Subject: Gantry belt grinder for stainless fabricators

We supply finishing equipment to firms that weld stainless housings and grind stainless sheet. They do it by hand, slowly and unevenly. We want a gantry grinding machine with abrasive belts, work tables and dust extraction, and expect to sell six a year.

One operator should set out two housings and a sheet together. Housings are up to 1.3 m wide, 2.1 m long and 750 mm high, and must also be reachable by hand from both long sides where they lie. Their supports must carry 1,000 kg, spread over them. Sheets are 3 x 1.5 m; one pass should take no more than two minutes. Everything gets a coarse and a fine grind without a stop to change abrasive. We need 300 N of grinding pressure and at least 18 m/s of belt speed. A worn belt should be changed in ten minutes.

No carbon steel may touch the work. Our customers' stops fit 28 mm holes on a 100 mm grid.

The bay is 13 m long, 9 m wide and 4 m high, and the installation may weigh 6 t. There is 400 V three-phase, with 14 kW for the machine, and air at 6 bar. The hall's spark trap and filter draw 3,000 m3/h through a 300 mm square duct connection overhead.

After a stop, or a loss of power or air, nothing may drop. Reach distances at the drives follow ISO 13857.

A steel fabrication shop will build it. Its press brake folds 1.25 m at most and its saw takes 6 m. We aim at 160,000 euros per machine, installed, so please avoid special tooling and outside machining of large frames.

Please tell us where these wishes conflict.

The designer's answer:

**What has to move**

Two housings and a sheet, one behind the other, take 2.1 + 2.1 + 1.5 = 5.7 m. If tables carried them under a fixed bridge, the bed would need about 11.4 m, which saves no room over a moving gantry, and every start would jog loose work. So the work stands still and the gantry travels 7.7 m on floor rails.

A motor and short belt on the traversing head is the obvious grinder. But a 7.5 kW motor weighs 59 kg, which each stroke would have to accelerate. I put one motor at the beam's end and run two long belts along the beam. Only the head traverses, with its pads, cylinders and suction nozzle, about 30 kg without its hose. Each belt is 2 x 6.4 m + 3.14 x 0.355 m = 13.9 m long.

**Pressure and power at the belt**

Each belt is 150 mm wide. A felt pad, 200 x 140 mm and faced with graphite cloth, presses its lower run down. A roller would give line contact, which marks thin sheet more easily. A 32 mm cylinder gives 804 mm2 x 0.6 MPa = 482 N before its return spring, enough for 300 N.

With 0.7 assumed for grinding drag and pad friction together, one pad takes 300 x 0.7 x 20 m/s = 4.2 kW. Both would take 8.4 kW, so only one works at a time.

The V-belt drive steps 1,533 rpm down by 140/200. On the 355 mm pulleys that is 20 m/s.

Both drive pulleys share a drum on a fixed axle, held only from behind, so that the belts slip off to the front. Two belt pulls of 1,200 N bend the axle. Where it enters the drive plate, with a diameter of 60 mm, 1,200 N x (207 + 547) mm gives 43 MPa, low for S355.

A 63 mm cylinder tensions each idler. An actuator steers its fork while the belt runs: 900 N on 95 mm gives 85 Nm, against 1,200 N x 20 mm = 24 Nm from the belt.

**A stiff beam without a large milling machine**

The beam is a 203 x 305 x 8 mm hollow section, 6.7 m long. The saw takes 6 m, so it is butt-welded from two halves. Between saddles 6.2 m apart, 300 N at midspan bends it 0.07 mm.

Its guides need straight seats. Machining the welded beam would mean outside work, which the price rules out. Short seat bars are milled loose, clamped to a straightedge and stitch-welded: fourteen under the head's tracks and twelve under the lift rails. Slots in the beam's pads keep its length error from straining the lift guides.

The head rolls on four V rollers. The front pad's 300 N acts 550 mm ahead of the tracks, whose edges are 338 mm apart, so that moment puts about 244 N sideways on each roller.

**Three axes in grinding dust**

*Travel.* Racks would add over 15 m of toothed bar lying in the dust. Instead, four 160 mm steel wheels each have a 0.75 kW servomotor and a 40:1 gearbox: 4 x 2.4 Nm x 40 x 0.9 / 0.08 m = 4.3 kN. Moving an estimated 3.15 t at 0.5 m/s2 needs about 2.2 kN with rolling resistance. At a friction of 0.15 the wheels slip at 4.6 kN. A switch on each bogie counts the rail's anchors, to catch slip and skew. Cam rollers guide the right bogie. The left floats, as its 70 mm wheels run on a 51 mm rail.

*Lift.* The beam and all it carries weigh an estimated 13.8 kN. Ball screws would run back when a brake fails. A Tr40x7 screw has a lead angle of 3.5 degrees, against a friction angle near 6, so it holds by itself. It hangs from its thrust bearing and is loaded in tension. Two motors give 2 x 6.28 x 3.5 Nm x 14 x 0.8 x 0.3 / 0.007 m = 21 kN. With the load taken 0.5 m ahead of the screws, the moment puts 13.8 kN x 0.5 / 0.46 / 4 = 3.8 kN on each guide block, if both columns share it evenly.

*Traverse.* A 0.75 kW motor and a toothed belt give 530 N at 1 m/s. Pad friction takes under 100 N, and the rest accelerates the head.

**Tables that come apart around a housing**

Each housing lies on a table 2.3 m wide, whose 800 mm leaf folds down 88 degrees. That leaves 1.5 m under the housing and lets the operator stand at both long sides. A fixed table, 5.0 x 1.85 m, takes sheet.

The tops are laser-cut stainless 304 with HDPE strips, whose screw heads lie over 2 mm below the surface. Painted mild steel would be cheaper, but once scratched it could touch work that tips between the strips during loading.

The leaf must carry its share of the 1,000 kg: 10,000 N x 800/4,600 = 1,740 N, or 700 Nm about the hinge. Its own weight adds about 440 Nm. The end locks in its two cylinders hold 2 x 5 kN x 0.176 m = 1,760 Nm. The pistons lift only 1,060 Nm, so a leaf moves empty. Both side walls of its torsion tube stand on the cylinder forks, which would otherwise bend the tube's 3 mm bottom.

**Catching dust on a moving machine**

Dust needs about 20 m/s to stay airborne in a duct. A 100 mm line from the head and a 200 mm line from the drive end then take 2,800 m3/h, just within the supply. Larger lines would run slower. A carriage under a slotted overhead channel follows the gantry. A finger tows it, so that the ducts don't.

The hood over the belts weighs about 80 kg and needs up to 133 Nm to open. Five 40 mm cylinders give 5 x 630 N x 0.059 m = 186 Nm. Once it is right open, their end locks hold 5 x 800 N x 0.058 m = 232 Nm without air.

**How six a year are made**

Castings would need patterns, so the gantry's frames are cut, folded and welded steel, mostly S235. Most covers are DC01. The 1.25 m brake forces a seam in each column cover and splits the hood, here into seven welded lengths. Wheels are turned from 42CrMo4 to bear on the rail, and the abrasive belts' pulleys from aluminium to keep their inertia low. Motors, gearboxes, guides, screws, cylinders and duct fittings are bought.

**Lines, assembly and service**

Power and air come through a floor chain to a cabinet on the right column. Cables cross to the left column inside the tie beam. Cables and air lines enter the belt loops only from behind.

The folding tables and the rails are anchored first, the fixed table stands on its feet, and the rails are grouted. Bogies, columns and tie beam follow, then the welded beam on its saddles, then head, drives, belts, hood, cabinet and ducts.

To change a belt, the operator lowers the beam, opens the hood, unclips the head's hose and slackens the idler. Four screws renew a pad's cloth.

**Check against the brief**

- *Housings:* met. The belts rise 856 mm above the strips. The rear pad misses the front 200 mm of the front table, so a 2.1 m housing must stand towards the back, where 2,140 mm is covered.
- *Access from both sides:* met with the leaf down.
- *Sheet in two minutes:* met by calculation. Thirteen strokes of about 4.5 s take one minute; the finish at 1 m/s is to be tested.
- *1,000 kg:* the leaf locks hold it; table deflection is to be tested.
- *Pressure, speed, two grits:* met at 300 N and 20 m/s, one pad at a time.
- *Belt change in ten minutes:* to be tested.
- *No carbon steel on the work:* met; it rests on HDPE.
- *Hole grid:* met. The outer holes start 50 - 14 = 36 mm from the slats' edges, so the strips are 30 mm wide; at 40 mm they would cover every fifth row of the folding tables. The fixed table has 500 mm slats with five rows each, as 490 mm slats with four would leave 190 mm across each seam. From the centres of the outer holes it is 50 - 30 = 20 mm to the strip. The row over each leaf's torsion tube is only 870 - 856 = 14 mm deep, and the plates that anchor the rear cylinder reach under two more holes of each table. Whether the customers' stops fit in all these places is to be checked.
- *Bay:* met at about 11.4 x 7.5 x 3.2 m, or 7.9 m wide with the cabinet door open.
- *Mass:* to be weighed. The estimate is 4.5 t, but it may prove nearer 5 t, and 44 m of fence round the bay, at an assumed 15 kg/m, adds 0.7 t.
- *14 kW:* close by estimate while the lift stands still, so the draw is to be measured. Belt, travel and traverse motors take 11.25 kW / 0.87 + 0.5 = 13.4 kW. The lift would make it 16 kW, so the controller must block it while the belts start or a pad grinds. That interlock is still to be programmed.
- *Extraction:* capture is to be tested. The channel is 200 mm square, for 19 m/s; at 300 mm the air would slow to about 9 m/s. The head line joins through a 100 mm branch, as a reducer into a 200 mm one would slow it to 5 m/s. An adapter, not drawn yet, must lead from the channel to the hall's 300 mm duct, where the air still slows to about 9 m/s. Sparks could light what settles there, so that duct will need cleaning. Whether the hall's fan draws 2,800 m3/h through the narrow channel is to be checked.
- *Nothing drops:* missed if a hose of the hood tears while it swings, otherwise to be tested. Screws hold the beam, springs lift the pads, and check valves hold hood and leaves. The leaf, hood and tension cylinders stay charged and must be bled, with hood and leaves propped, before they are serviced. A torn hose would still drop the open hood on whoever changes a belt, so its cylinders have end locks too. These catch only at the end of the stroke, and nobody may stand under the hood before that. How to hold it on the way has to be worked out.
- *ISO 13857:* met at the cooling hole behind the V-belt, where 10 mm openings need 25 mm and have about 55. Other openings are still to be assessed.
- *People near the gantry:* missed, as it has no bumper or scanner. A fence must keep people out of the gaps between gantry and tables, with gates that stay locked while belts or axes move, and a reset outside them. Where the gates stand has to be worked out from how work comes into the bay.
- *Price:* not costed. Friction wheels, loose-milled seats, folded frames and bought drives serve it.
- *Conflicting wishes:* 14 kW is too little for both pads at once, and 3,000 m3/h moves at only 9 m/s in the hall's 300 mm duct. Can that duct be narrowed?

The model below has neither the fence, nor a hold for the swinging hood, nor the channel's adapter yet. I hold back its release until it has all three and the lift's interlock is programmed.

design.py (build123d, millimetres) builds the pieces and their assembly, and ends with product, the parts list, where each made piece names the folder of its shop programs. Its other words: bodies: what moves as one, the first standing still; joins: how the copies of a body hold; joints: a tree, each at 0 in the pose drawn; stops: copies that meet at the end of a range; loops: pins that close a linkage; couples: gears, screws, belts and cables; cables: drawn only; order: each copy with the way it comes from, and how far; show: about six seconds of the product at work; stands: false if it is held, hung or bolted down; mounted: what a wall, door or bench holds; bends: pressed aside as the other moves; carries: the load of its use; yearly: how many are made in a year; spec: the ratings, loads, sizes and flows of such a product; drives: what moves each axis; tools: tool points with their payload. Part 1 of 7:

FILE: design.py
"""Travelling-gantry twin-belt grinder with its tables and dust extraction."""

import math
from collections import defaultdict
from contextlib import contextmanager

from build123d import *


# x runs along the beam, y along the rails. The origin is on the floor, between the columns' front covers.
UP, DOWN, RIGHT, LEFT, BACK, FRONT = (0, 0, 1), (0, 0, -1), (1, 0, 0), (-1, 0, 0), (0, 1, 0), (0, -1, 0)
SIDES = (-1, 1)

# Stock gauges, named after the nearest millimetre, and screw sizes
T2, T3, T5, T6, T8, T10, T13, T16, T19, T25 = 1.9, 3.04, 4.76, 6.35, 7.94, 9.53, 12.7, 15.88, 19.05, 25.4
CLEAR = {4: 4.5, 5: 5.5, 6: 6.6, 8: 9, 10: 11, 12: 13.5, 16: 17.5}
PITCH = {4: 0.7, 5: 0.8, 6: 1, 8: 1.25, 10: 1.5, 12: 1.75, 16: 2}
FINE_PITCH = {12: 1, 16: 1.5}
G38, G12, PORT_DEPTH, PORT_STUB = dict(d=16.66, pitch=1.337), dict(d=20.96, pitch=1.814), 14, 12  # air ports G3/8 and G1/2, ISO 228-1
CLINCH_HOLE, GROMMET_HOLE, BUSH_HOLE, SPACER = 8.7, 25.5, 150, dict(d=15.875, wall=4)
KEYS = {8: (7, 4, 3.3), 10: (8, 5, 3.3), 14: (9, 5.5, 3.8), 6: (6, 3.5, 2.8)}  # DIN 6885: height, depth in shaft and in hub
TIGHT, SLIDING, SLIP = 0.01, 0.015, 0.04  # shafts: k5 under a ring that turns in its load, g6 under one that doesn't, f7 in a hub
SNUG, EASY = 0.02, 0.015  # bearing seats in steel: N7, and H7 for a ring that slides in
SHRUNK = {72: 0.05, 80: 0.055, 95: 0.065}  # seats in aluminium: the hub is warmed for fitting, and keeps its grip to 75 C
DOWEL = (10, 30)
EDGE_BREAK = 0.3  # on both faces of every laser-cut metal blank; the edges are drawn square
B6012, B6205, B6207, B6208, B51208 = (60, 95, 18), (25, 52, 15), (35, 72, 17), (40, 80, 18), (40, 68, 19)
SWITCH_NOSE, SWITCH_TAIL, SWITCH_GAP = 41, 38, 3  # M12 proximity switch, IEC 60947-5-2

TRAVEL, LIFT, PAD_FEED, TENSION, HOOD_SWING, LEAF_SWING = (-2900, 4800), (-240, 600), (-40, 60), (-75, 75), 70, 88
HEAD_X, HEAD_REACH = 480, 2100
TRACKING, DOOR_SWING = 1, 90
HOOD_ZONE = 280  # up to this lift the open hood clears the hose balancer and the ducts

# Floor rails
COLUMN_X = 3100
RAIL_W, RAIL_H, RAIL_L, RAIL_JOINT, RAIL_SCARF = 50.8, 31.75, 5350, 950, 45
RAIL_TOP = T10 + RAIL_H
SOLE_PITCH, SOLE_W, ANCHOR_X = 650, 60, 80
SOLE_X, SOLE_ROW = (-45, ANCHOR_X + 30), range(SOLE_PITCH, RAIL_L, SOLE_PITCH)  # each way from the joint
JOINT_SOLE_W, JACK_X, GAUGE_PLAY, GROUT_X = 200, (-36, 48), 6, (-60, 40)
END_BUFFER_L, END_BUFFER_Z, BUFFER_L = 45, 75, 30

# Bogies, from their own middle
BOGIE_Y, BOGIE_HALF, BOGIE_Z, DECK_Z = 300, 1100, 50, 310
NOSE_HALF, NOSE_Z, DECK_HALF, FLARE_Y = 150, 205, 830, (260, 660)
NOSE_LINE = [(T6 - BOGIE_HALF, BOGIE_Z), (T6 - BOGIE_HALF, NOSE_Z), (-DECK_HALF, DECK_Z - 7)]
NOSE_BEND = 8
FORK_SLOT, FORK_SLOT_Z = (270, 44), 112
WHEEL_Y, WHEEL_D, WHEEL_W, WHEEL_SEAT = 790, 160, 70, 45
AXLE_Z = RAIL_TOP + WHEEL_D / 2
JOURNAL_X, DRIVE_END_D, DRIVE_END = 128, 35, (165, 275)
WHEEL_KEY, DRIVE_KEY = (14, 50), (10, 70)
CARTRIDGE_D, CARTRIDGE_FLANGE, CARTRIDGE_BOLT = 95, (135, 12), 41
GEAR_FACE, GEAR_BOLTS, GEAR_MOTOR_Y, GEAR_MOTOR_END = 125, [(-55, 95), (55, 95)], 170, 395
GUIDE_PLATE_Y, GUIDE_ROLLER_Y, GUIDE_ROLLER_D, SCRAPER_Y, SCRAPER_T, SCRAPER_BOLT = 920, 965, 35, 1045, 8, 40
GUIDE_ROLLER_X, ROLLER_SPACER, ROLLER_DROP = (RAIL_W + GUIDE_ROLLER_D) / 2 + 0.3, dict(d=25.4, wall=4.5), 16
INDEX_SWITCH_Y, INDEX_SWITCH_Z = 1015, T10 + 10 + SWITCH_GAP + SWITCH_NOSE  # it sees the anchors' heads
GUARD_AT, GUARD_D, GUARD_H, GUARD_REACH, GUARD_BEND = (-136, -755), 15.875, 210, 150, 32

# Columns, from their own middle in x
COLUMN_HALF, COLUMN_FRONT, COLUMN_BACK, COLUMN_TOP = 225, 10, 550, 2265
INSIDE_HALF, BULKHEAD_Y = COLUMN_HALF - T10, 230
FOOT_BACK, FOOT_DOWELS = 610, [(110, 130), (-110, 585)]  # the foot runs out behind the column
FOOT_BOLTS = [(s * x, y) for s in SIDES for x, y in ((165, 85), (165, 175), (165, 585), (55, 585))]
COLUMN_PLUGS, BOGIE_PLUGS = [(520, z) for z in (545, 742, 841)] + [(125, 365)], [(125 - BOGIE_Y, z) for z in (85, 120, 178, 236)]  # screws in spare fixing holes
CABLE_WAY_Y, CABLE_WAY_D, CABLE_WAY_X = 366, 100, 70
HATCH, HATCH_Z, HATCH_BOLT = (340, 150), 440, (188, 70)
COVER_HALF, COVER_DEPTH, COVER_SLOT, SLOT_Z = 250, 40, 25, (884, 2154)
COVER_SEAM = 1290  # the brake takes 1250 at most
COVER_BARS = {415: [118], 632: [118], 2218: [-183, -146, 0, 146, 183]}  # height: screws
CAP_H, CAP_CHAMFER, CAP_BOLTS, CAP_BOLT_Z = 285, 170, (-195, -150), 60
LIFT_RAIL_Y, LIFT_RAIL_Z, LIFT_RAIL_L = 75, 480, 1640
LIFT_RAIL_HOLES = range(20, LIFT_RAIL_L, 80)
SEAT_BAR, SEAT_H, SEAT_SHOULDER = dict(w=38.1, h=12.7), 7, 4  # under each guide
LIFT_RAIL_W, LIFT_SEAT_L, LIFT_SEAT_HOLES = 28, 550, 7
BLOCK_Z, BLOCK_H, BLOCK_BOLT, RAIL_SEAT = (990, 1450), 45, 20, 14  # size 30 profile rail, ISO 12090
SCREW_Y, STEADY_Z, STEADY_BOLTS, LIFT_BUFFER_Y = 145, 793, (-78, -26, 26, 78), 65
STEADY_TOP = STEADY_Z + T19
THRUST_D, THRUST_H, THRUST_FLOOR, THRUST_BOLT = 164, 60, 10, 49.5
LIFT_MOTOR_Z, LIFT_MOTOR_END, LIFT_FLANGE = 80, 450, 12
NUT_Z, NUT_BOLT, BLADE_BACK, BLADE_BOLTS = 1300, 27.5, 85, range(1250, 1501, 50)
LIFT_SWITCH_Z = (NUT_Z + LIFT[0] + 12, NUT_Z + T19 + LIFT[1] - 12)  # they see the nut shelf 12 ahead of the buffers
LIFT_SWITCH_Y = 2 * SCREW_Y - BLADE_BACK + SWITCH_GAP + SWITCH_NOSE
ZONE_SWITCH, ZONE_CAM_W = (40, 1350), 30
SADDLE_Y, SADDLE_Z, CHEEK_Z, CHEEK_BACK, CHEEK_BOLTS = -19, (1190, 1645), (916, 1560), 160, (1230, 1380, 1530)
CHEEK_X = COLUMN_HALF + SEAT_H + BLOCK_H
SPINE_PAD_X, SPINE_PAD_BOLTS = 160, (1222, 1613)

# Tie beam
TIE = dict(w=152.4, h=254, wall=4.76, r=9.5)
TIE_L, TIE_FOOT, TIE_FOOT_X, TIE_BOLT = 6000, (200, 250), -125, (65, 104)
TIE_DOWELS = [(0, s * TIE_BOLT[1]) for s in SIDES]
TIE_TOP = COLUMN_TOP + T16 + TIE["h"]

# Beam
SPINE = dict(w=203.2, h=304.8, wall=7.938, r=14)
SPINE_HALF, SPINE_Z = 3350, 1265
SPINE_BACK = SADDLE_Y - T19 - T16
SPINE_FRONT, SPINE_TOP = SPINE_BACK - SPINE["w"], SPINE_Z + SPINE["h"]
SPINE_Y, SPINE_MID = SPINE_BACK - SPINE["w"] / 2, SPINE_Z + SPINE["h"] / 2
TRACK_HALF, TRACK_T, TRACK_BOLT, TRACK_TIP = 2750, 12, 131, 169  # heights from the spine's middle
TRACK_HOLES = range(-2700, 2701, 200)
TRACK_BACK, TRACK_HEEL, TRACK_SEAT_L, TRACK_SEAT_HOLES = SPINE_FRONT - SEAT_H, 12, 700, 4
ROOF_Z, ROOF_FRONT, ROOF_HALF = 1725, -745, 3225
ROOF_HOLE = 11  # room round the M6 screws for the welded frame's scatter; hinges and ears cover the holes and clamp the sheet
RIB_FOOT, RIB_UNDER, RIB_FLANGE = (-135, -78), 1656, (240, -700)
EDGE_BAR = dict(w=38.1, h=9.525)
BACK_COVER_L, BACK_COVER_BOLTS, BACK_COVER_Z = 2780, (100, 960, 1820, 2680), 1535
LOOPS = {"traverse": (2645, 12), "hood switch": (2665, 6), "bus": (2690, 12), "hood valve": (2715, 6), "air": (2740, 10)}  # x and diameter of what feeds the beam
RELIEF_X, RELIEF_Z, RELIEF_BOLT, RELIEF_T = 2690, 1470, 70, 36
VALVE_AT, VALVE_BOLT, ROOF_WAY = (2740, -200), 60, (2715, -365)

# Hood
HOOD_X, HOOD_HALF, HOOD_FRONT, HOOD_KNEE, HOOD_LIP, HOOD_RETURN = 170, 3510, -950, 1525, 1460, 20
HOOD_SECTION = 980  # seven lengths, butt-welded and dressed
APRON_W, APRON_Z, CHAMFER_Z = 495, 1150, 1449
APRON_BOLTS = [(30, 1470), (30, 1420), (80, 1220), (80, 1170)]  # from an apron's inner edge
SLOPE_Y, SLOPE_GAP = HOOD_FRONT + ROOF_Z - HOOD_KNEE, 7
SLOPE = Plane((0, SLOPE_Y, ROOF_Z), x_dir=RIGHT, z_dir=(0, -1, 1))  # its y runs up the slope
LEVER_PITCH, HINGE_OFFSET, HINGE_BOLT, HINGE_SLOPE = 1375, 228, 17, -31
HINGE_ROOF_Y = ROOF_FRONT + EDGE_BAR["w"] / 2
LEVERS = [HOOD_X + k * LEVER_PITCH for k in range(-2, 3)]
HINGES = [x + s * HINGE_OFFSET for x in LEVERS for s in SIDES]
HINGE_HOLES = [x + s * HINGE_BOLT for x in HINGES for s in SIDES]
BACKING_BOLTS = [(x, -240) for x in (-HINGE_OFFSET, -55, 55, HINGE_OFFSET)] + [(-55, -75), (55, -75)]
HINGE_AXIS, LEVER_PIN, TRUNNION = (-752, 1732), (-799, 1795), (-600, 1815)  # y, z
EAR_BOLT, HOOD_STROKE = (104, 18), 90
BLISTER, BLISTER_AT, BLISTER_CHAMFER, BLISTER_WALL = (320, 162, 20), (3406, 1374), 75, 5
BLISTER_POCKET, BLISTER_BOLTS = ((-130, 130), (-68, 0)), [(-146, -66), (146, -66), (-146, 66), (76, 66)]

# Abrasive belts and their drive
BELT_Y, BELT_W, BELT_T = (-820, -480), 150, 1.5
PULLEY_D, PULLEY_W, PULLEY_Z, DRUM_X, IDLER_X = 355, 170, 1335, -3020, 3380
LAGGING, DRUM_WEB, IDLER_WEB, CROWN, LIGHTENING = 5, 24, 50, 0.8, 50
HUB_D, HUB_SPIGOT, HUB_PCD = 150, (110, 20), 130
HUB_L = BELT_Y[1] - BELT_Y[0] - DRUM_WEB + 2 * HUB_SPIGOT[1]
HUB_BACK = BELT_Y[1] - DRUM_WEB / 2 + HUB_SPIGOT[1]
VEE_Y, VEE_PITCH, VEE_RIM, VEE_TOP, VEE_DEPTH, VEE_ANGLE = -347.5, 15, 35, 12.7, 14, 38  # ISO 4183 SPA
MOTOR_VEE_D, DRUM_VEE_D, DRUM_VEE_FLOOR = 145.5, 205.5, 16  # datum diameters 140 and 200
MOTOR_AT, MOTOR_FACE, MOTOR_BOLT, MOTOR_POST = (-3100, 940), -392, 93.7, (160, 140)  # IEC 132 B5
MOTOR_SHAFT, MOTOR_KEY, MOTOR_SPIGOT, MOTOR_VEE_HUB, SET_SCREW_Z = (38, 80), 10, 230, 70, 26
DRIVE_FACE, IDLER_FACE = SPINE_FRONT - T16, SPINE_FRONT - T13
END_BOLTS = [(x, z) for x in (2840, 3120, 3280) for z in (1300, 1530) if (x, z) != (3280, 1530)]
END_HALF = HOOD_HALF - 5
BOX_X, BOX_Z, BOX_BOLTS = (HOOD_X - END_HALF, -2765), (725, 1146), (790, 1090)
BOX_LID_Z, IDLER_FLOOR = 1129, 1140  # clear of the belt with a pad right down
VEE_GUARD_X, VEE_GUARD_Z, VEE_GUARD_BOLTS = -2885, (1135, 1480), [(18, 1200), (18, 1420)]
VENT_COUNT, VENT_PITCH, VENT_HOLE = 12, 22.5, 14
AIR_OUTLET_D, GRILLE, GRILLE_BOLT, GRILLE_PITCH, GRILLE_HOLE = 260, 290, 125, 14, 10  # ISO 13857: 10 mm squares, 25 from what turns
BOX_PANEL, BOX_PANEL_AT, BOX_PANEL_RISE, BOX_PANEL_LAP = (640, 370), (-612, 932), 12, 8
BOX_GLANDS = {"Motor gland": (MOTOR_AT[0] - 165, MOTOR_FACE - 150), "Small gland": (-3300, -720)}
HOUSING_BOLTS, HOUSING_SLOPE_BOLTS = (1200, 1400), (100, 300)
OUTLET_AT, OUTLET_D, OUTLET_BORE, OUTLET_L = (-650, 1275), 199.3, 190.5, 80  # EN 1506 spigot for a 200 hose
CATCHER_BOLTS = [(y, 1420) for y in (-860, -440)]
ARM_X, ARM_Z, ARM_FRONT, ARM_FLANGE = 2776, (1200, 1490), -930, 220
ARM_COVER_BOLTS, ARM_COVER_Z = (2865, 2935, 3005), 1268
TENSIONER, TENSIONER_YOKE, TENSIONER_BOLT = (80, 162, 250), 20, (26, 30)
YOKE_X = ARM_X + T6 + TENSIONER[2] - TENSION[0] + TENSIONER_YOKE
FORK_GAP, FORK_H = 180, 130
KING_Y, KING_REACH, KING_Z = -20, 21, 63  # the king pin stands off the belt's middle, so the belt's pull keeps the actuator free of play
KING_X, KING_PIN = YOKE_X + T13 + KING_REACH, (12, 2 * (KING_Z + T13) + 5)
FORK_X = KING_X + KING_REACH
TRACKER, TRACKER_Y, TRACKER_BOLT, TRACKER_PILOT = (57, 110), 75, 23.57, 38.1  # NEMA 23 face
RETURN_ROLLER_X, RETURN_ROLLER_D, RETURN_LIFT = 2620, 100, 10  # the rollers lift the upper runs, which so have grip to turn them
RETURN_ROLLER_Z = PULLEY_Z + (PULLEY_D - RETURN_ROLLER_D) / 2 + RETURN_LIFT
RETURN_ROLLER_L = BELT_Y[1] - BELT_Y[0] + PULLEY_W
RETURN_AXLE_L = RETURN_ROLLER_L + 8
ROLLER_ARM, ROLLER_ARM_X, ROLLER_FOOT, ROLLER_FOOT_BOLT = dict(w=76.2, h=76.2, wall=3, r=6), 98, (140, 216), (56, 95)
HOOD_SWITCH, HOOD_SWITCH_BOLT, HOOD_SWITCH_INSET, HOOD_SWITCH_GAP = (88, 15, 25), 35, 75, 5  # switch and tag read each other by their narrow faces
HOOD_SWITCH_X, HOOD_SWITCH_Y = [HOOD_X + s * (HOOD_HALF - APRON_W + HOOD_SWITCH_INSET) for s in SIDES], HOOD_FRONT + T2 + T6 + HOOD_SWITCH[1] / 2
TAG_Z = APRON_Z + 1 + HOOD_SWITCH[2] / 2
HOOD_SWITCH_Z = TAG_Z - HOOD_SWITCH_GAP - HOOD_SWITCH[2]
SWITCH_TAB_HALF, SWITCH_TAB_Y = 56, HOOD_SWITCH_Y + HOOD_SWITCH[1] / 2

# Head
HEAD_HALF, HEAD_Z, HEAD_FRONT = 211, (1184, 1490), -920
CARRIAGE_Y, CARRIAGE_Z, CARRIAGE_BOLTS = -285, (1190, 1648), (1260, 1350, 1440)
V_ROLLER_X, V_ROLLER_ROOT = 150, 42
V_ROLLER_Z = TRACK_TIP + V_ROLLER_ROOT / 2 + 0.05
TOOTHED_X, TOOTHED_Y, TOOTHED_Z, TOOTHED_D, TOOTHED_W, TOOTHED_T = 2410, -195, 1619, 80, 30, 2.2  # 32 teeth 8M; the belt's back without its teeth
TRAVERSE_SHAFT, TRAVERSE_KEY, TRAVERSE_KEY_Z = 20, (6, 50), 11  # DIN 6885 A 6x6x50, from the pulley's middle
TOOTHED_HALF, TOOTHED_HUB, HUB_SCREW = TOOTHED_W / 2 + 3, (50, 14), (6, 12)
HUB_SCREW_Z = TOOTHED_HALF + TOOTHED_HUB[1] / 2
CLAMP, CLAMP_BOLT, CLAMP_GROOVE = (100, 58), (35, 22), (TOOTHED_W + 1, TOOTHED_T - 0.3)
TRAY, TRAY_X, TRAY_Y, TRAY_Z = dict(w=50.8, h=50.8, wall=3.175), (-2595, 2310), -385, 1520
HEAD_CHAIN_D, HEAD_CHAIN_Y, HEAD_CHAIN_L, HEAD_WAY = 25, -358, 2260, (-130, -322)
TOW_Z, TOW_BOLTS = 1600, [(-15, -30), (15, -30)]
HEAD_SWITCH_X, HEAD_SWITCH_Z = HEAD_REACH + HEAD_HALF - 45, HEAD_Z[1] + SWITCH_GAP + SWITCH_NOSE  # they see the head's top 45 ahead of the buffers
STAND_H, STAND_BOLT, PLANET_BOLT, SLIDE_BOLTS = 95, (125, 35), 35, (75, 135)
HEAD_STOP, HEAD_STOP_L, HEAD_STOP_BOLT, HEAD_BUFFER_Y = dict(w=31.75, h=50.8), 130, 52, -14
HEAD_STOP_X = HEAD_REACH + HEAD_HALF + BUFFER_L + HEAD_STOP["w"] / 2
PAD, PAD_FELT, PAD_CLOTH, PAD_PIN_Z, CLEVIS_TOP, CLEVIS_BRIDGE, CLEVIS_BOLT = (200, 140, 12), 8, 1, 1196, 1222, 10, 32
PAD_Z = PULLEY_Z - PULLEY_D / 2 + PAD_CLOTH + PAD_FELT
PAD_NOSE, CLOTH_BEND, CLOTH_CLAMP_W, CLOTH_BOLT = 8, 2, 20, (86, 40)
PAD_CYLINDER, PAD_CYLINDER_BOLT = (50, 110, 190), (16, 20)
NOZZLE_Z, NOZZLE_TOP_HALF, NOZZLE_DEPTH, NOZZLE_SPIGOT = (1188, 1290), 95, 140, 50
HANDLE_D, HANDLE_HALF, HANDLE_L, HANDLE_BEND, HANDLE_Z = 12.7, 75, 85, 30, 1202
LONG_PIN, SHORT_PIN, EYE_W, EYE_GAP = (16, 36.5), (12, 24), 20, 20.6  # diameter and grip

# Extraction
DUCT_D, DUCT_WALL, DUCT_PLAY, DUCT_Z, ELBOW_R, SPIGOT_L, CLIP_X = 101.6, 1, 0.4, 2610, 150, 40, (-2300, -1400, -500)
BOOM = dict(w=38.1, h=38.1, wall=4.76, r=7)
BOOM_X, BOOM_Y, BOOM_PIPE_Y, BOOM_CLIP_Y, BALANCER_X, BALANCER_Y, BALANCER_Z = -20, (-1025, 440), -800, -680, 31, -1005, 2240
CLIP_RISE, CLIP_BOSS = DUCT_Z - TIE_TOP, 24
CLIP_FOOT = CLIP_RISE - T13
POST_Y, TOW_ARM_X, TOW_ARM_FRONT, TOW_ARM_Z, TOW_BAR = 415, -2820, -1770, 2590, dict(w=38.1, h=T19)
MAIN_D, MAIN_X, MAIN_Z, MAIN_R, RISER_Y, DUCT_END_X = 200, -2650, 2420, 240, -1740, -2720
BRANCH_L, BRANCH_BODY, BRANCH_AT, BRANCH_ARM, MAIN_CLIP_Y = 650, 150, 80, 370, (-1472, -1070)
MAIN_CLIP_FOOT = TOW_ARM_Z - TOW_BAR["h"] - MAIN_Z
TROLLEY_H, TROLLEY_HALF, CHANNEL, CHANNEL_SLOT, CHANNEL_LEDGE, CHANNEL_Y = 345, 240, 200, 100, 25, (-5100, 3600)
TROLLEY_DECK, MAIN_SPIGOT_D = TROLLEY_H - 90, MAIN_D - 2 * DUCT_WALL - DUCT_PLAY
SLEEVE_L, SLEEVE_FREE, TOW_FLOAT = 100, 25, 30  # the carriage floats on its sleeve and in its fork

# Floor chain
CHAIN_X, CHAIN_W, CHAIN_H, CHAIN_PITCH = 2665, 210, 60, 56
CHAIN_LINE = [(520, 582), (200, 578), (-350, 483), (-835, 353), (-1250, 250), (-1650, 205), (-2150, 212), (-2850, 268), (-3300, 300)]
CHAIN_BEND, CHAIN_BOLT = 130, (70, 470)
DISTRIBUTOR_AT, DISTRIBUTOR_H, DISTRIBUTOR_BOLTS = (-35, 60), 36, [(14, -20), (14, 20)]  # from the mouth of the chain's fixed end
DISTRIBUTOR_IN, DISTRIBUTOR_OUTS = (0, -50, 22), [(-33, -10, 22), (-33, 10, 22)]
TROUGH_X, TROUGH_H, TROUGH_L, TROUGH_END, TROUGH_GAP, TROUGH_ANCHOR = (2485, 2800), 80, 1240, 1100, 100, (2525, 500)
TROUGHS = [TROUGH_END + (k + 0.5) * TROUGH_L + TROUGH_GAP * (k >= 0) for k in range(-5, 3)]  # for the whole travel; the fixed end is in the gap

# Cabinet, behind the right column
CABINET_X, CABINET_Y, CABINET_Z, CABINET_T = (2875, 3325), (COLUMN_BACK, 1300), (560, 1660), 2.28
CABINET_BOLTS, CABINET_WAY_Z = [(s * 140, z) for s in SIDES for z in (680, 1580)], 1250
CABINET_LIP, SEAL_W, SEAL_H, SEAL_INSET, DOOR_EDGE = 35, 15, 14, 20, 15
DOOR_X = CABINET_X[1] + SEAL_H
DOOR_FACE = DOOR_X + CABINET_T
DOOR_AXIS, DOOR_HINGE_Z, DOOR_HINGE_REACH = (DOOR_FACE + 7, CABINET_Y[1] + 7), (700, 1520), 50
LATCHES, LATCH_CAM, BUTTON_HOLE = [(610, 760), (610, 1420)], 42, 22.3  # IEC 60947-5-1 D22
ENTRY_PLATE, ENTRY_BOLT, ENTRY_T = 180, 75, 12
ENTRY_CABLES = [12] * 6 + [16] + [5] * 6 + [6, 5, 5, 6]  # the diameter in each lane
ENTRY_LANES = [(48 - 16 * (k % 6), 30 - 30 * (k // 6) - 14 * (k % 2)) for k in range(len(ENTRY_CABLES))]
COLUMN_GLANDS, COLUMN_STOP_AT = {"Motor gland": (-35, -20), "Small gland": (35, -20)}, (0, 40)
PANEL_BOLTS, PANEL_STANDOFF = [(y, z) for y in (615, 1238) for z in (615, 1608)], 16
GLANDS = {"supply": (680, 640), "traverse": (680, 1250), "bus": (740, 1250), "earth": (630, 1250), "hood switch": (655, 1200), "hood valve": (710, 1200)}
GLAND_SIZES = {"Supply gland": (25, 18), "Motor gland": (25, 16), "Loop gland": (25, 12), "Small gland": (16, 6)}  # thread and cable
GLAND_HOLE = {piece: thread + 0.5 for piece, (thread, _) in GLAND_SIZES.items()}
WALL_GLANDS = [({"supply": "Supply gland", "traverse": "Loop gland", "bus": "Loop gland"}.get(name, "Small gland"), p) for name, p in GLANDS.items()]
STOP_BUTTON_AT, TOUCH_PANEL_AT, ISOLATOR_AT, FAN_AT = (680, 1520), (890, 1520), (680, 870), (1000, 720)
DOOR_UNITS = {  # place, window and screws
    "Touch panel": (TOUCH_PANEL_AT, (198, 142), (110, 60)),
    "Filter fan": (FAN_AT, (177, 177), (95, 95)),
    "Outlet filter": ((1125, 1500), (177, 177), (95, 95)),
}
EARTH_STUD_L, SPINE_EARTH = 18, (2590, 1450)
EARTH_STUDS = {  # the copy that each is welded to: its body, place and direction
    "Cabinet lid-1": ("gantry", (3200, 1272, CABINET_Z[0]), UP),
    "Cabinet door-1": ("door", (DOOR_X, 1200, 900), LEFT),
    "Column side-3": ("gantry", (COLUMN_X - COLUMN_HALF, 480, 1330), LEFT),
}
AIR_UNIT_AT, AIR_UNIT_BOLT = (3000, 800), 70
DUMP_VALVE_AT, DUMP_VALVE_BOLT, DUMP_GLAND_AT, PENDANT_AT = (3190, 800), 45, (3190, 980), (3120, 1500)
DUMP_OUTLET, TEE_H, TEE_HALF = (0, 70, 0), 30, 28
DEVICES = {  # width, height, depth, and each one's y and z
    "Servo drive": (55, 220, 170, [(660 + 65 * k, 1470) for k in range(7)]),
    "Inverter": (125, 220, 190, [(1165, 1470)]),
    "Controller": (200, 110, 90, [(760, 1090)]),
    "Safety controller": (120, 110, 115, [(930, 1090)]),
    "Power supply": (70, 125, 125, [(1030, 1090)]),
    "Brake resistor": (80, 200, 60, [(1180, 1130)]),
    "Isolator": (70, 90, 80, [ISOLATOR_AT]),
    "Pendant receiver": (70, 90, 70, [(1205, 870)]),
    "Breaker row": (160, 90, 75, [(810, 870)]),
    "Branch breakers": (360, 90, 75, [(955, 1255)]),
    "Line filter": (80, 180, 90, [(950, 870)]),
    "Contactor": (55, 100, 110, [(1050, 870), (1120, 870)]),
    "Terminal row": (300, 50, 50, [(1020, 690)]),
}

# Folding tables, from the leaf's hinge line and the front edge
TABLE_X, TABLE_Y, TABLE_L, TABLE_TOP, TABLE_EDGE = 1380, (-3650, -1200), 2340, 870, 100
MAIN_W, LEAF_W, SEAM_GAP, TAPER = 1500, 800, 4, 108
GRID, GRID_HOLE, SLAT_L = 100, 28, 500  # system 28 welding table grid
STRIP, STRIP_CONE = dict(w=30, h=30), 18  # narrow enough to clear the outer rows of holes
STRIP_SINK = (STRIP_CONE - 2.24 * 6) / 2  # the screws' heads lie so far under the top
STRIP_Y = [k * SLAT_L for k in range(5)] + [TABLE_L - STRIP["w"]]
RIB_Y = [0] + [k * SLAT_L - T5 / 2 for k in range(1, 5)] + [TABLE_L - T5]
MAIN_STRIP_BOLTS, LEAF_STRIP_BOLTS = (200, 800, 1400), (150, 700)
RIB_Z = (TABLE_TOP - TABLE_EDGE, TABLE_TOP - T3)
LEAF_AXIS_Z, HINGE_PIN = 853, (12, 37)  # pin
LEAF_TUBE, LEAF_TUBE_X = dict(w=152.4, h=76.2, wall=3, r=6), 350  # both side walls stand on the forks, between the holes of the ribs
BEARER, BASE_TUBE = dict(w=63.5, h=63.5, wall=3, r=6), dict(w=101.6, h=101.6, wall=4.76, r=9.5)
BEARER_X, BASE_INSET, BASE_Z, POST_INSET, LEG_INSET = (-1060, -285), 160, 496, 210, 500
BEARER_Z, BASE_X = RIB_Z[0] - BEARER["h"], sum(BEARER_X) / 2
POST_D, POST_PAD, BASE_ANGLE, BASE_ANGLE_X = 38.1, 76, dict(w=63.5, h=76.2, wall=6.35), 155
BASE_VALVE_BOLTS, BASE_VALVE_Z, TABLE_ANCHOR = (-75, 0, 75), 440, 75
RAM_Y, RAM_PIVOT, RAM_EYE, RAM_STROKE = (90, 2280), (-1075, 636), (226, 686), 386
RAM_EYE_W, RAM_PIN, RAM_PIN_HEAD, RAM_PORTS = 25, (20, 41.3), 42, (74, 629)  # ISO 8139 rod eye and ISO 15552 MP6 eye of an 80 cylinder
RAM_PORT_FACES = (47.5, 72)  # of the cap and of the lock, on the side that looks under the table
CHECK_INLET, CHECK_TAP, CHECK_PILOT = (60, 0, 22), (42, 0, 42), (0, 0, 55)  # a check valve's hose mouths
RAM_TIE, RAM_TIE_X = dict(w=25.4, h=76.2, wall=3, r=6), (-1111, -237)  # its width is the forks' gap
RAM_CHEEK, RAM_WASHER = (RAM_TIE["w"] + T8) / 2, (30, 17, 3)
RAM_END_PLAY = 0.8  # the washer seats on the pin's shoulder, with room for the scatter of the fork's plates
BEARER_Y = (RAM_Y[0] + RAM_CHEEK + T8 / 2, RAM_Y[1] - RAM_CHEEK - T8 / 2)
LEAF_FORK_L, LEAF_FORK_BOLT = 205, (180, 45)
SELECTOR_AT = (320, TABLE_TOP - TABLE_EDGE / 2)  # in the table's left edge, clear of the leaf and in sight of it

# Fixed table and the work
REAR_X, REAR_Y, REAR_L, REAR_SLAT, REAR_SLATS = 85, 1300, 1850, 500, 10
REAR_HALF = REAR_SLAT * REAR_SLATS / 2
REAR_LEGS, REAR_LEG_Z, REAR_BEARER_Y, REAR_STRIP_BOLTS = (-2280, -1470, 0, 1470, 2280), 160, 40, (125, 925, 1725)
WORK, WORK_AT = (960, 2370, 250), (485, -1330)

S235, S355, DC01, GALVANISED, STAINLESS = "mild steel S235", "structural steel S355", "steel DC01", "galvanised steel DX51D", "stainless steel 304"
C45, ALLOY, AL6061, AL5052 = "steel C45", "alloy steel 42CrMo4", "aluminium 6061-T6", "aluminium 5052-H32"
BLUE, LIGHT, GREY, BLACK, GREEN = "#2a55b0 paint", "#cfcdc8 paint", "#85878a paint", "black paint", "#2fb565 plastic"
STEEL, DARK, ZINC, INOX, ALU = "steel", "blackened steel", "zinc steel", "stainless steel", "aluminium"

# ---------------------------------------------------------------- the parts list

pieces = {}


def title(function):
    return function.__name__.removeprefix("make_").replace("_", " ").capitalize()


def made(material, finish, **more):
    """Enters a piece that the shop makes in the parts list."""
    def enter(function):
        pieces[title(function)] = {"folder": function.__name__.removeprefix("make_"), "material": material, "finish": finish, **more}
        return function
    return enter


def bought(name, finish, grams, **more):
    """Enters a bought piece in the parts list."""
    def enter(function):
        pieces[title(function)] = {"bought": name, "finish": finish, "grams": grams, **more}
        return function
    return enter


def threads(d, points, way, depth, male=False, pitch=None):
    return [{"male": male, "d": d, "pitch": pitch or PITCH[d], "from": list(p), "to": list(Vector(p) + Vector(way) * depth)} for p in points]


# ---------------------------------------------------------------- features

CUT = Mode.SUBTRACT
STANDING = (Align.CENTER, Align.CENTER, Align.MIN)


def corners(u, v=None, at=(0, 0)):
    """Four places, u and v to each side."""
    return [(at[0] + a * u, at[1] + b * (v or u)) for a in SIDES for b in SIDES]


def ring(d, count):
    return [(d / 2 * math.cos(k * math.tau / count), d / 2 * math.sin(k * math.tau / count)) for k in range(count)]


def facing(point, way, x_dir=None):
    """A place whose z points along way."""
    return Location(Plane(point, x_dir=x_dir, z_dir=way))


def area(us, vs, radius=0, mode=Mode.ADD):
    """A rectangle between limits, in the open sketch."""
    with Locations((sum(us) / 2, sum(vs) / 2)):
        size = abs(us[1] - us[0]), abs(vs[1] - vs[0])
        RectangleRounded(*size, radius, mode=mode) if radius else Rectangle(*size, mode=mode)


def outline(points, mode=Mode.ADD):
    """A polygon in the open sketch; a third number rounds that corner."""
    flat = [p[:2] for p in points]
    turn = sum(a[0] * b[1] - a[1] * b[0] for a, b in zip(flat, flat[1:] + flat[:1]))
    face = Face(Wire.make_polygon(flat if turn > 0 else flat[::-1]))
    for u, v, radius in (p for p in points if len(p) > 2):
        face = face.fillet_2d(radius, [face.vertices().sort_by_distance((u, v, 0))[0]])
    add(face, mode=mode)


def holes(d, points):
    """Round holes in the open sketch."""
    if points:
        with Locations(*points):
            Circle(d / 2, mode=CUT)


def folded(line, t, radius):
    """The section of a bent sheet in the open sketch: one face runs along line, and the metal lies to its left; a third number is that bend's own radius."""
    spots, radii = [Vector(*p[:2]) for p in line], [p[2] if len(p) > 2 else radius for p in line]
    ways = [(b - a).normalized() for a, b in zip(spots, spots[1:])]
    near, far = [], []
    for p, r, a, b in zip(spots, radii, ways[:1] + ways, ways + ways[-1:]):
        q = p + Vector(UP).cross(a + b) * (t / (1 + a.dot(b)))
        turn = a.cross(b).Z
        near.append((p.X, p.Y, r + t * (turn > 0)) if turn else (p.X, p.Y))
        far.append((q.X, q.Y, r + t * (turn < 0)) if turn else (q.X, q.Y))
    outline(near + far[::-1])


def half_section(points, edge=0.5):
    """The half section of a round piece in the open sketch, from (diameter, z), counter-clockwise; square outer corners are chamfered."""
    spots, cut = [Vector(d / 2, z) for d, z in points], []
    for before, p, after in zip(spots[-1:] + spots, spots, spots[1:] + spots[:1]):
        a, b = p - before, after - p
        if edge and p.X > 0 and a.normalized().cross(b.normalized()).Z > 0.99 and min(a.length, b.length) > 2.5 * edge:
            cut += [p - a.normalized() * edge, p + b.normalized() * edge]
        else:
            cut.append(p)
    outline([(p.X, p.Y) for p in cut])


def box_section(w, h, wall, r):
    """A hollow section in the open sketch."""
    RectangleRounded(w, h, r)
    RectangleRounded(w - 2 * wall, h - 2 * wall, r - wall, mode=CUT)


def angle_section(w, h, wall):
    """An angle in the open sketch, with its corner at the origin."""
    outline([(0, 0), (w, 0), (w, wall), (wall, wall), (wall, h), (0, h)])


def block(xs, ys, zs, mode=Mode.ADD):
    """A box between limits, in the open part."""
    with Locations((sum(xs) / 2, sum(ys) / 2, sum(zs) / 2)):
        Box(abs(xs[1] - xs[0]), abs(ys[1] - ys[0]), abs(zs[1] - zs[0]), mode=mode)


def bosses(d, points, way, length, mode=Mode.ADD):
    """Cylinders from points along way, in the open part."""
    with Locations(*[facing(p, way) for p in points]):
        Cylinder(d / 2, length, align=STANDING, mode=mode)


def bores(d, points, way, depth):
    bosses(d, points, way, depth, CUT)


def disc(d, zs, mode=Mode.ADD):
    """A cylinder on the z axis, in the open part."""
    bosses(d, [(0, 0, zs[0])], UP, zs[1] - zs[0], mode)


def square(size, zs, radius, plane=Plane.XY):
    """A square body with round corners on a plane's axis, in the open part."""
    with BuildSketch(plane.offset(zs[0])) as section:
        RectangleRounded(size, size, radius)
    extrude(section.sketch, zs[1] - zs[0])


def hexagon(flats, zs, mode=Mode.ADD):
    with BuildSketch(Plane.XY.offset(zs[0])) as section:
        RegularPolygon(flats / 2, 6, major_radius=False)
    extrude(section.sketch, zs[1] - zs[0], mode=mode)


def key_body(d, width, length, z, mode=Mode.ADD):
    """A DIN 6885 key, or its seat, on the +x side of a shaft along z."""
    with BuildSketch(Plane.YZ.offset(d / 2 - KEYS[width][1])) as section:
        with Locations((0, z)):
            SlotOverall(length, width, rotation=90)
    extrude(section.sketch, KEYS[width][0], mode=mode)


def keyway(d, width, zs):
    """A DIN 6885 keyway through a hub."""
    block((0, d / 2 + KEYS[width][2]), (-width / 2, width / 2), zs, CUT)


def tube(section, length):
    """A length of hollow section along x."""
    with BuildPart() as part:
        with BuildSketch(Plane.YZ):
            box_section(**section)
        extrude(amount=length)
    return part.part


def sleeve(d, bore, length, edge=0.5):
    with BuildPart() as part:
        with BuildSketch(Plane.XZ):
            half_section([(bore, 0), (d, 0), (d, length), (bore, length)], edge)
        revolve(axis=Axis.Z)
    return part.part


# ---------------------------------------------------------------- rails and bogies

@made(S355, DARK)
def make_floor_rail():  # scarfed at the joint, so that a wheel always bears on both lengths
    scarf = RAIL_W / 2 * math.tan(math.radians(RAIL_SCARF))
    with BuildPart() as part:
        with BuildSketch():
            outline([(-scarf, -RAIL_W / 2), (RAIL_L, -RAIL_W / 2), (RAIL_L, RAIL_W / 2), (scarf, RAIL_W / 2)])
        extrude(amount=RAIL_H / 2, both=True)
    return part.part


def sole(width):
    """A sole plate: two jack screws level it, and its slot sets the gauge."""
    with BuildPart() as part:
        with BuildSketch():
            area(SOLE_X, (-width / 2, width / 2), 12)
            holes(8, [(x, 0) for x in JACK_X])
            with Locations((ANCHOR_X, 0)):
                SlotCenterToCenter(GAUGE_PLAY, CLEAR[16], mode=CUT)
        extrude(amount=T10)
    return part.part


@made(S235, DARK)
def make_sole_plate():
    return sole(SOLE_W)


@made(S235, DARK)
def make_joint_sole():  # both lengths of a rail end on it
    return sole(JOINT_SOLE_W)


@bought("epoxy rail grout", "#55524e plastic", 19000, material="resin")
def make_grout_bed():  # poured under the levelled rail, which then bears along its whole length
    with BuildPart() as part:
        with BuildSketch():
            area(GROUT_X, (-RAIL_L, RAIL_L))
            for y, width in [(0, JOINT_SOLE_W)] + [(s * y, SOLE_W) for s in SIDES for y in SOLE_ROW]:
                area(SOLE_X, (y - width / 2, y + width / 2), 12, CUT)
        extrude(amount=T10)
    return part.part


@made(S235, DARK)
def make_rail_stop():
    with BuildPart() as part:
        with BuildSketch(Plane.XZ):
            outline([(-22, 0), (22, 0), (30, 20), (30, 65, 10), (-30, 65, 10), (-30, 20)])
            holes(10, [(0, END_BUFFER_Z - RAIL_TOP)])
        extrude(amount=T19)
    return part.part


@made(GALVANISED, ZINC)
def make_chain_trough():
    with BuildPart() as part:
        with BuildSketch(Plane.XZ):
            folded([(TROUGH_X[0] - 20, TROUGH_H), (TROUGH_X[0], TROUGH_H), (TROUGH_X[0], 0), (TROUGH_X[1], 0), (TROUGH_X[1], TROUGH_H)], T2, 2)
        extrude(amount=TROUGH_L / 2, both=True)
        bores(CLEAR[12], [(TROUGH_ANCHOR[0], s * TROUGH_ANCHOR[1], 0) for s in SIDES], UP, T2)
    return part.part


def bogie_flank(end):
    """The plan of a bogie's side, which flares out under the column."""
    return [(NOSE_HALF, -end), (NOSE_HALF, -FLARE_Y[1]), (COLUMN_HALF, -FLARE_Y[0]), (COLUMN_HALF, FLARE_Y[0]), (NOSE_HALF, FLARE_Y[1]), (NOSE_HALF, end)]


@made(S235, BLUE)
def make_bogie_side():
    front = [NOSE_LINE[0], (*NOSE_LINE[1], NOSE_BEND), NOSE_LINE[2], (-DECK_HALF, DECK_Z - T16)]
    with BuildPart() as part:
        with BuildSketch():
            folded(bogie_flank(BOGIE_HALF), T10, 16)
        extrude(amount=DECK_Z)
        with BuildSketch(Plane.YZ):
            outline(front + [(-y, *rest) for y, *rest in front[::-1]])
            with Locations((0, FORK_SLOT_Z)):
                RectangleRounded(*FORK_SLOT, 6, mode=CUT)
            with Locations((-WHEEL_Y, AXLE_Z), (WHEEL_Y, AXLE_Z)):
                holes(CARTRIDGE_D + 0.3, [(0, 0)])
                holes(8, corners(CARTRIDGE_BOLT))
                holes(10, GEAR_BOLTS)
            holes(6, BOGIE_PLUGS)
        extrude(amount=COLUMN_HALF + 1, mode=Mode.INTERSECT)
    return part.part


@made(S235, BLUE)
def make_bogie_deck():
    with BuildPart() as part:
        with BuildSketch():
            outline(bogie_flank(DECK_HALF) + [(-x, -y) for x, y in bogie_flank(DECK_HALF)])
            with Locations((0, -BOGIE_Y)):
                holes(16, FOOT_BOLTS)
                holes(DOWEL[0], FOOT_DOWELS)
                holes(CABLE_WAY_D, [(0, CABLE_WAY_Y)])
        extrude(amount=T16)
    return part.part


@made(S235, BLUE)
def make_bogie_nose():
    with BuildPart() as part:
        with BuildSketch(Plane.YZ):
            folded(NOSE_LINE, T6, NOSE_BEND)
        extrude(amount=NOSE_HALF, both=True)
    return part.part


@made(S235, BLUE)
def make_guide_plate():  # backs the nose where it meets the end buffer
    with BuildPart() as part:
        with BuildSketch():
            area((T10 - NOSE_HALF, NOSE_HALF - T10), (GUIDE_PLATE_Y, BOGIE_HALF - T6))
            holes(12, [(s * ANCHOR_X, INDEX_SWITCH_Y) for s in SIDES])
            holes(16, [(s * GUIDE_ROLLER_X, GUIDE_ROLLER_Y) for s in SIDES])
            holes(6, [(s * SCRAPER_BOLT, SCRAPER_Y) for s in SIDES])
        extrude(amount=T16)
    return part.part


@made("acetal (POM)", "black plastic")
def make_rail_scraper():  # a plough that clears grit off the rail
    with BuildPart() as part:
        with BuildSketch():
            outline([(-55, -20), (55, -20), (55, 12), (0, 30), (-55, 12)])
            holes(CLEAR[6], [(s * SCRAPER_BOLT, 0) for s in SIDES])
        extrude(amount=SCRAPER_T)
    return part.part


@made(S355, STEEL)
def make_roller_spacer():
    return sleeve(ROLLER_SPACER["d"], ROLLER_SPACER["d"] - 2 * ROLLER_SPACER["wall"], ROLLER_DROP, 0)


@made(S355, GREY)
def make_guard_rod():  # stands over the front right gearbox
    with BuildPart() as part:
        with BuildLine(Plane.XZ) as path:
            FilletPolyline((0, 0), (0, GUARD_H), (-GUARD_REACH, GUARD_H), radius=GUARD_BEND)
        with BuildSketch():
            Circle(GUARD_D / 2)
        sweep(path=path.wire())
    return part.part


@made(ALLOY, STEEL)
def make_wheel():
    half = WHEEL_W / 2
    with BuildPart() as part:
        with BuildSketch(Plane.XZ):
            half_section([(WHEEL_SEAT, -half), (WHEEL_D, -half), (WHEEL_D, half), (WHEEL_SEAT, half)], 1)
        revolve(axis=Axis.Z)
        keyway(WHEEL_SEAT, WHEEL_KEY[0], (-half, half))
    return part.part


@made(C45, STEEL)
def make_wheel_axle():
    journal, seat, end, tail = B6208[0] + TIGHT, WHEEL_SEAT - SLIP, DRIVE_END_D - SLIP, -JOURNAL_X - B6208[2] - 1
    with BuildPart() as part:
        with BuildSketch(Plane.XZ):
            half_section([(0, tail), (journal, tail), (journal, -JOURNAL_X), (52, -JOURNAL_X), (52, -WHEEL_W / 2), (seat, -WHEEL_W / 2),
                          (seat, WHEEL_W / 2 - 1), (journal, WHEEL_W / 2 - 1), (journal, DRIVE_END[0]), (end, DRIVE_END[0]), (end, DRIVE_END[1]), (0, DRIVE_END[1])])
        revolve(axis=Axis.Z)
        key_body(WHEEL_SEAT, *WHEEL_KEY, 0, CUT)
        key_body(DRIVE_END_D, *DRIVE_KEY, sum(DRIVE_END) / 2, CUT)
    return part.part


@made(S355, STEEL)
def make_wheel_spacer():  # leaves end float for the welded bogie's width
    return sleeve(52, B6208[0] + 0.3, JOURNAL_X - WHEEL_W / 2 - 0.6)


@made(S355, DARK)
def make_bearing_cartridge():
    (flange, high), mouth = CARTRIDGE_FLANGE, JOURNAL_X - NOSE_HALF
    seat = mouth + B6208[2]
    with BuildPart() as part:
        with BuildSketch(Plane.XZ):
            half_section([(B6208[1] + EASY, mouth), (CARTRIDGE_D, mouth), (CARTRIDGE_D, 0), (flange, 0), (flange, high), (42, high),
                          (42, seat + 4), (72, seat + 4), (72, seat), (B6208[1] + EASY, seat)])
        revolve(axis=Axis.Z)
        bores(CLEAR[8], corners(CARTRIDGE_BOLT), UP, high)
    return part.part


# ---------------------------------------------------------------- columns, saddles and tie beam

@made(S235, BLUE)
def make_column_side():
    with BuildPart() as part:
        with BuildSketch(Plane.YZ):
            area((COLUMN_FRONT, COLUMN_BACK), (DECK_Z, COLUMN_TOP - T19))
            holes(8, [(LIFT_RAIL_Y, LIFT_RAIL_Z + z) for z in LIFT_RAIL_HOLES])
            holes(6, COLUMN_PLUGS)
        extrude(amount=T10 / 2, both=True)
    return part.part


def guide_seat(length, count, pitch, edge):
    """A bar that is milled loose, then clamped with its fellows to a straightedge and stitch-welded; the guide is pushed against its shoulder, at edge from the screws."""
    half = SEAT_BAR["w"] / 2
    with BuildPart() as part:
        with BuildSketch(Plane.YZ):
            outline([(-half, 0), (half, 0), (half, SEAT_H + SEAT_SHOULDER), (edge, SEAT_H + SEAT_SHOULDER), (edge, SEAT_H), (-half, SEAT_H)])
        extrude(amount=length / 2, both=True)
        bores(CLEAR[8], [(pitch * (k - (count - 1) / 2), 0) for k in range(count)], UP, SEAT_H)
    return part.part


@made(S235, BLUE)
def make_rail_seat():
    return guide_seat(LIFT_SEAT_L, LIFT_SEAT_HOLES, LIFT_RAIL_HOLES.step, LIFT_RAIL_W / 2)

@made(S235, GREY)
def make_track_seat():
    return guide_seat(TRACK_SEAT_L, TRACK_SEAT_HOLES, TRACK_HOLES.step, TRACK_HEEL)


@made(S235, BLUE)
def make_column_foot():
    with BuildPart() as part:
        with BuildSketch():
            area((-INSIDE_HALF, INSIDE_HALF), (COLUMN_FRONT, FOOT_BACK))
            holes(CLEAR[16], FOOT_BOLTS)
            holes(DOWEL[0], FOOT_DOWELS)
            holes(CABLE_WAY_D, [(0, CABLE_WAY_Y)])
        extrude(amount=T19)
    return part.part


@made(S235, BLUE)
def make_column_bulkhead():
    with BuildPart() as part:
        with BuildSketch(Plane.XZ):
            area((-INSIDE_HALF, INSIDE_HALF), (DECK_Z + T19, COLUMN_TOP - T19))
            holes(12, [(0, z) for z in LIFT_SWITCH_Z] + [ZONE_SWITCH])
        extrude(amount=-T6)
    return part.part


@made(S235, BLUE)
def make_column_back():  # cables leave the upper hole for the cabinet on the right and the belt motor on the left
    with BuildPart() as part:
        with BuildSketch(Plane.XZ):
            area((-INSIDE_HALF, INSIDE_HALF), (DECK_Z + T19, COLUMN_TOP - T19))
            with Locations((0, HATCH_Z)):
                RectangleRounded(*HATCH, 20, mode=CUT)
                holes(6, corners(*HATCH_BOLT))
            holes(6, CABINET_BOLTS + corners(ENTRY_BOLT, at=(0, CABINET_WAY_Z)))
            holes(BUSH_HOLE, [(0, CABINET_WAY_Z)])
        extrude(amount=T6)
    return part.part


@made(DC01, BLUE)
def make_gland_plate():  # shuts the left column's cable hole and carries that side's stop button
    with BuildPart() as part:
        with BuildSketch(Plane.XZ):
            RectangleRounded(ENTRY_PLATE, ENTRY_PLATE, 8)
            holes(CLEAR[6], corners(ENTRY_BOLT))
            for piece, p in COLUMN_GLANDS.items():
                holes(GLAND_HOLE[piece], [p])
            holes(BUTTON_HOLE, [COLUMN_STOP_AT])
        extrude(amount=-T3)
    return part.part


@made(DC01, BLUE)
def make_column_hatch():
    with BuildPart() as part:
        with BuildSketch(Plane.XZ):
            RectangleRounded(HATCH[0] + 70, HATCH[1] + 30, 8)
            holes(CLEAR[6], corners(*HATCH_BOLT))
        extrude(amount=-T2)
    return part.part


@made(S235, BLUE)
def make_column_top():  # drawn for the right column; the left one is turned over
    with BuildPart() as part:
        with BuildSketch():
            area((-COLUMN_HALF, COLUMN_HALF), (T2, COLUMN_BACK))
            with Locations((0, SCREW_Y)):
                holes(44, [(0, 0)])
                holes(10, corners(THRUST_BOLT))
            holes(12, corners(*TIE_BOLT, at=(TIE_FOOT_X, CABLE_WAY_Y)))
            holes(DOWEL[0], [(TIE_FOOT_X + x, CABLE_WAY_Y + y) for x, y in TIE_DOWELS])
            holes(8, [(0, LIFT_BUFFER_Y)])
            holes(BUSH_HOLE, [(CABLE_WAY_X + 20, CABLE_WAY_Y)])
        extrude(amount=T19 / 2, both=True)
    return part.part


@made(S235, BLUE)
def make_cover_bar():
    with BuildPart() as part:
        Box(2 * INSIDE_HALF, T25, T19)
        bores(6, [(x, -T25 / 2, 0) for x in sorted({x for row in COVER_BARS.values() for x in row})], BACK, T25)
    return part.part


@made(S235, BLUE)
def make_steady_bracket():  # carries the lift screw's lower bearing and the lower buffer
    with BuildPart() as part:
        with BuildSketch():
            area((-INSIDE_HALF, INSIDE_HALF), (T2, BULKHEAD_Y))
            holes(46, [(0, SCREW_Y)])
            holes(8, [(0, LIFT_BUFFER_Y)])
        extrude(amount=T19)
        bores(B6205[1] - SNUG, [(0, SCREW_Y, T19)], DOWN, B6205[2])
        bores(6, [(x, T2, T19 / 2) for x in STEADY_BOLTS], BACK, 14)
    return part.part


@made(S235, BLUE)
def make_cap_lug():
    with BuildPart() as part:
        with BuildSketch(Plane.XZ):
            area((CAP_BOLTS[0] - 20, CAP_BOLTS[1] + 20), (0, CAP_BOLT_Z + 20))
            holes(6, [(x, CAP_BOLT_Z) for x in CAP_BOLTS])
        extrude(amount=T10 / 2, both=True)
    return part.part


COVER_SCREWS = [(x, z) for z, row in COVER_BARS.items() for x in row] + [(x, STEADY_Z + T19 / 2) for x in STEADY_BOLTS]


def front_cover(low, high):
    with BuildPart() as part:
        with BuildSketch(Plane.XY.offset(low)):
            folded([(-COVER_HALF, COVER_DEPTH), (-COVER_HALF, 0), (COVER_HALF, 0), (COVER_HALF, COVER_DEPTH)], T2, 2)
        extrude(amount=high - low)
        block((-COVER_SLOT / 2, COVER_SLOT / 2), (0, T2), SLOT_Z, CUT)
        bores(CLEAR[6], [(x, 0, z) for x, z in COVER_SCREWS if low < z < high], BACK, T2)
    return part.part


@made(DC01, BLUE)
def make_lower_cover():
    return front_cover(DECK_Z + 2, COVER_SEAM - 0.25)


@made(DC01, BLUE)
def make_upper_cover():
    return front_cover(COVER_SEAM + 0.25, COLUMN_TOP - 2)


CAP_LINE = [(COVER_HALF, 0), (COVER_HALF, CAP_H - CAP_CHAMFER), (COVER_HALF - CAP_CHAMFER, CAP_H), (-COVER_HALF, CAP_H)]


@made(DC01, BLUE)
def make_cap_wrap():
    with BuildPart() as part:
        with BuildSketch(Plane.XZ):
            folded(CAP_LINE, T2, 2)
        extrude(amount=COLUMN_BACK / 2 - T2, both=True)
    return part.part


@made(DC01, BLUE)
def make_cap_face():
    with BuildPart() as part:
        with BuildSketch(Plane.XZ):
            outline([CAP_LINE[0], (*CAP_LINE[1], 2 + T2), (*CAP_LINE[2], 2 + T2), CAP_LINE[3], (-COVER_HALF, 0)])
            holes(CLEAR[6], [(x, CAP_BOLT_Z) for x in CAP_BOLTS])
        extrude(amount=T2 / 2, both=True)
    return part.part


@made(DC01, BLUE)
def make_cap_inner_wall():
    with BuildPart() as part:
        with BuildSketch(Plane.YZ):
            area((T2, COLUMN_BACK - T2), (0, CAP_H - T2))
            area((CABLE_WAY_Y - TIE["w"] / 2 - 2, CABLE_WAY_Y + TIE["w"] / 2 + 2), (0, TIE_TOP - COLUMN_TOP + 2), mode=CUT)
            with Locations((SCREW_Y, 0)):
                SlotCenterToCenter(2 * (THRUST_H + LIFT_MOTOR_Z), 146, rotation=90, mode=CUT)
        extrude(amount=T2 / 2, both=True)
    return part.part


@made(S355, DARK)
def make_thrust_housing():
    with BuildPart() as part:
        with BuildSketch(Plane.XZ):
            half_section([(44, 0), (THRUST_D, 0), (THRUST_D, THRUST_H), (80, THRUST_H), (80, THRUST_FLOOR + 10),
                          (B51208[1], THRUST_FLOOR + 10), (B51208[1], THRUST_FLOOR), (44, THRUST_FLOOR)])
        revolve(axis=Axis.Z)
        bores(CLEAR[10], corners(THRUST_BOLT), UP, THRUST_H)
    return part.part


@made(S235, DARK)
def make_lift_blade():  # reaches through the cover's slot; its horns meet the buffers
    low, high = STEADY_TOP + BUFFER_L - LIFT[0], COLUMN_TOP - T19 - BUFFER_L - LIFT[1]
    neck, horn = (BLADE_BOLTS[0] - 30, BLADE_BOLTS[-1] + 30), LIFT_BUFFER_Y - 20
    with BuildPart() as part:
        with BuildSketch(Plane.YZ):
            outline([(SADDLE_Y, neck[0]), (horn, neck[0], 10), (horn, low), (BLADE_BACK, low), (BLADE_BACK, high), (horn, high), (horn, neck[1], 10), (SADDLE_Y, neck[1])])
        extrude(amount=T19 / 2, both=True)
        bores(10, [(0, SADDLE_Y, z) for z in BLADE_BOLTS], BACK, 24)
    return part.part


@made(S235, DARK)
def make_nut_shelf():
    with BuildPart() as part:
        with BuildSketch():
            RectangleRounded(120, 2 * (SCREW_Y - BLADE_BACK), 15)
            holes(63.5, [(0, 0)])
            holes(8, corners(NUT_BOLT))
        extrude(amount=T19)
    return part.part


@made(S235, DARK)
def make_shelf_back():  # leads the shelf's moment into the blade
    with BuildPart() as part:
        with BuildSketch(Plane.XZ):
            outline([(-55, 0), (55, 0), (55, 30), (20, 120), (-20, 120), (-55, 30)])
        extrude(amount=-T19)
    return part.part


@made(S235, DARK)
def make_zone_cam():  # stands before its switch while the beam is low enough for the hood to open
    x, z = ZONE_SWITCH
    with BuildPart() as part:
        with BuildSketch(Plane.XZ):
            area((x - ZONE_CAM_W / 2, x + ZONE_CAM_W / 2), (z - HOOD_ZONE, z - LIFT[0] + 10), 3)
        extrude(amount=-T5)
    return part.part


@made(S235, LIGHT)
def make_saddle_cheek():
    with BuildPart() as part:
        with BuildSketch(Plane.YZ):
            outline([(SADDLE_Y, CHEEK_Z[0]), (CHEEK_BACK - 45, CHEEK_Z[0]), (CHEEK_BACK, CHEEK_Z[0] + 100), (CHEEK_BACK, CHEEK_Z[1], 10), (SADDLE_Y, CHEEK_Z[1])])
            holes(CLEAR[8], [p for z in BLOCK_Z for p in corners(BLOCK_BOLT, at=(LIFT_RAIL_Y, z))])
        extrude(amount=T19 / 2, both=True)
        bores(10, [(0, SADDLE_Y, z) for z in CHEEK_BOLTS], BACK, 24)
    return part.part


CHEEK_SCREWS = [(s * (CHEEK_X + T19 / 2), z) for s in SIDES for z in CHEEK_BOLTS]


@made(S235, LIGHT)
def make_saddle_plate():  # wide holes set the cheeks to the welded column's width
    with BuildPart() as part:
        with BuildSketch(Plane.XZ):
            area((-CHEEK_X - 30, CHEEK_X + 30), SADDLE_Z, 10)
            holes(CLEAR[12], CHEEK_SCREWS)
            holes(CLEAR[10], [(0, z) for z in BLADE_BOLTS])
            holes(16, [(s * SPINE_PAD_X, z) for s in SIDES for z in SPINE_PAD_BOLTS])
        extrude(amount=T19)
    return part.part


@made(S235, BLUE)
def make_tie_beam():
    with BuildPart() as part:
        with BuildSketch(Plane.YZ):
            box_section(**TIE)
        extrude(amount=TIE_L / 2, both=True)
    return part.part


@made(S235, BLUE)
def make_tie_foot():
    with BuildPart() as part:
        with BuildSketch():
            RectangleRounded(*TIE_FOOT, 8)
            holes(CLEAR[12], corners(*TIE_BOLT))
            holes(DOWEL[0], TIE_DOWELS)
        extrude(amount=T16)
    return part.part


@made(S235, BLUE)
def make_chain_bracket():
    with BuildPart() as part:
        with BuildSketch(Plane.XZ):
            folded([(COLUMN_X - COLUMN_HALF - CHAIN_X, -100), (COLUMN_X - COLUMN_HALF - CHAIN_X, 0), (-CHAIN_W / 2, 0)], T10, 17)
        extrude(amount=40, both=True)
        bores(8, [(s * CHAIN_BOLT[0], 0, 0) for s in SIDES], DOWN, T10)
    return part.part
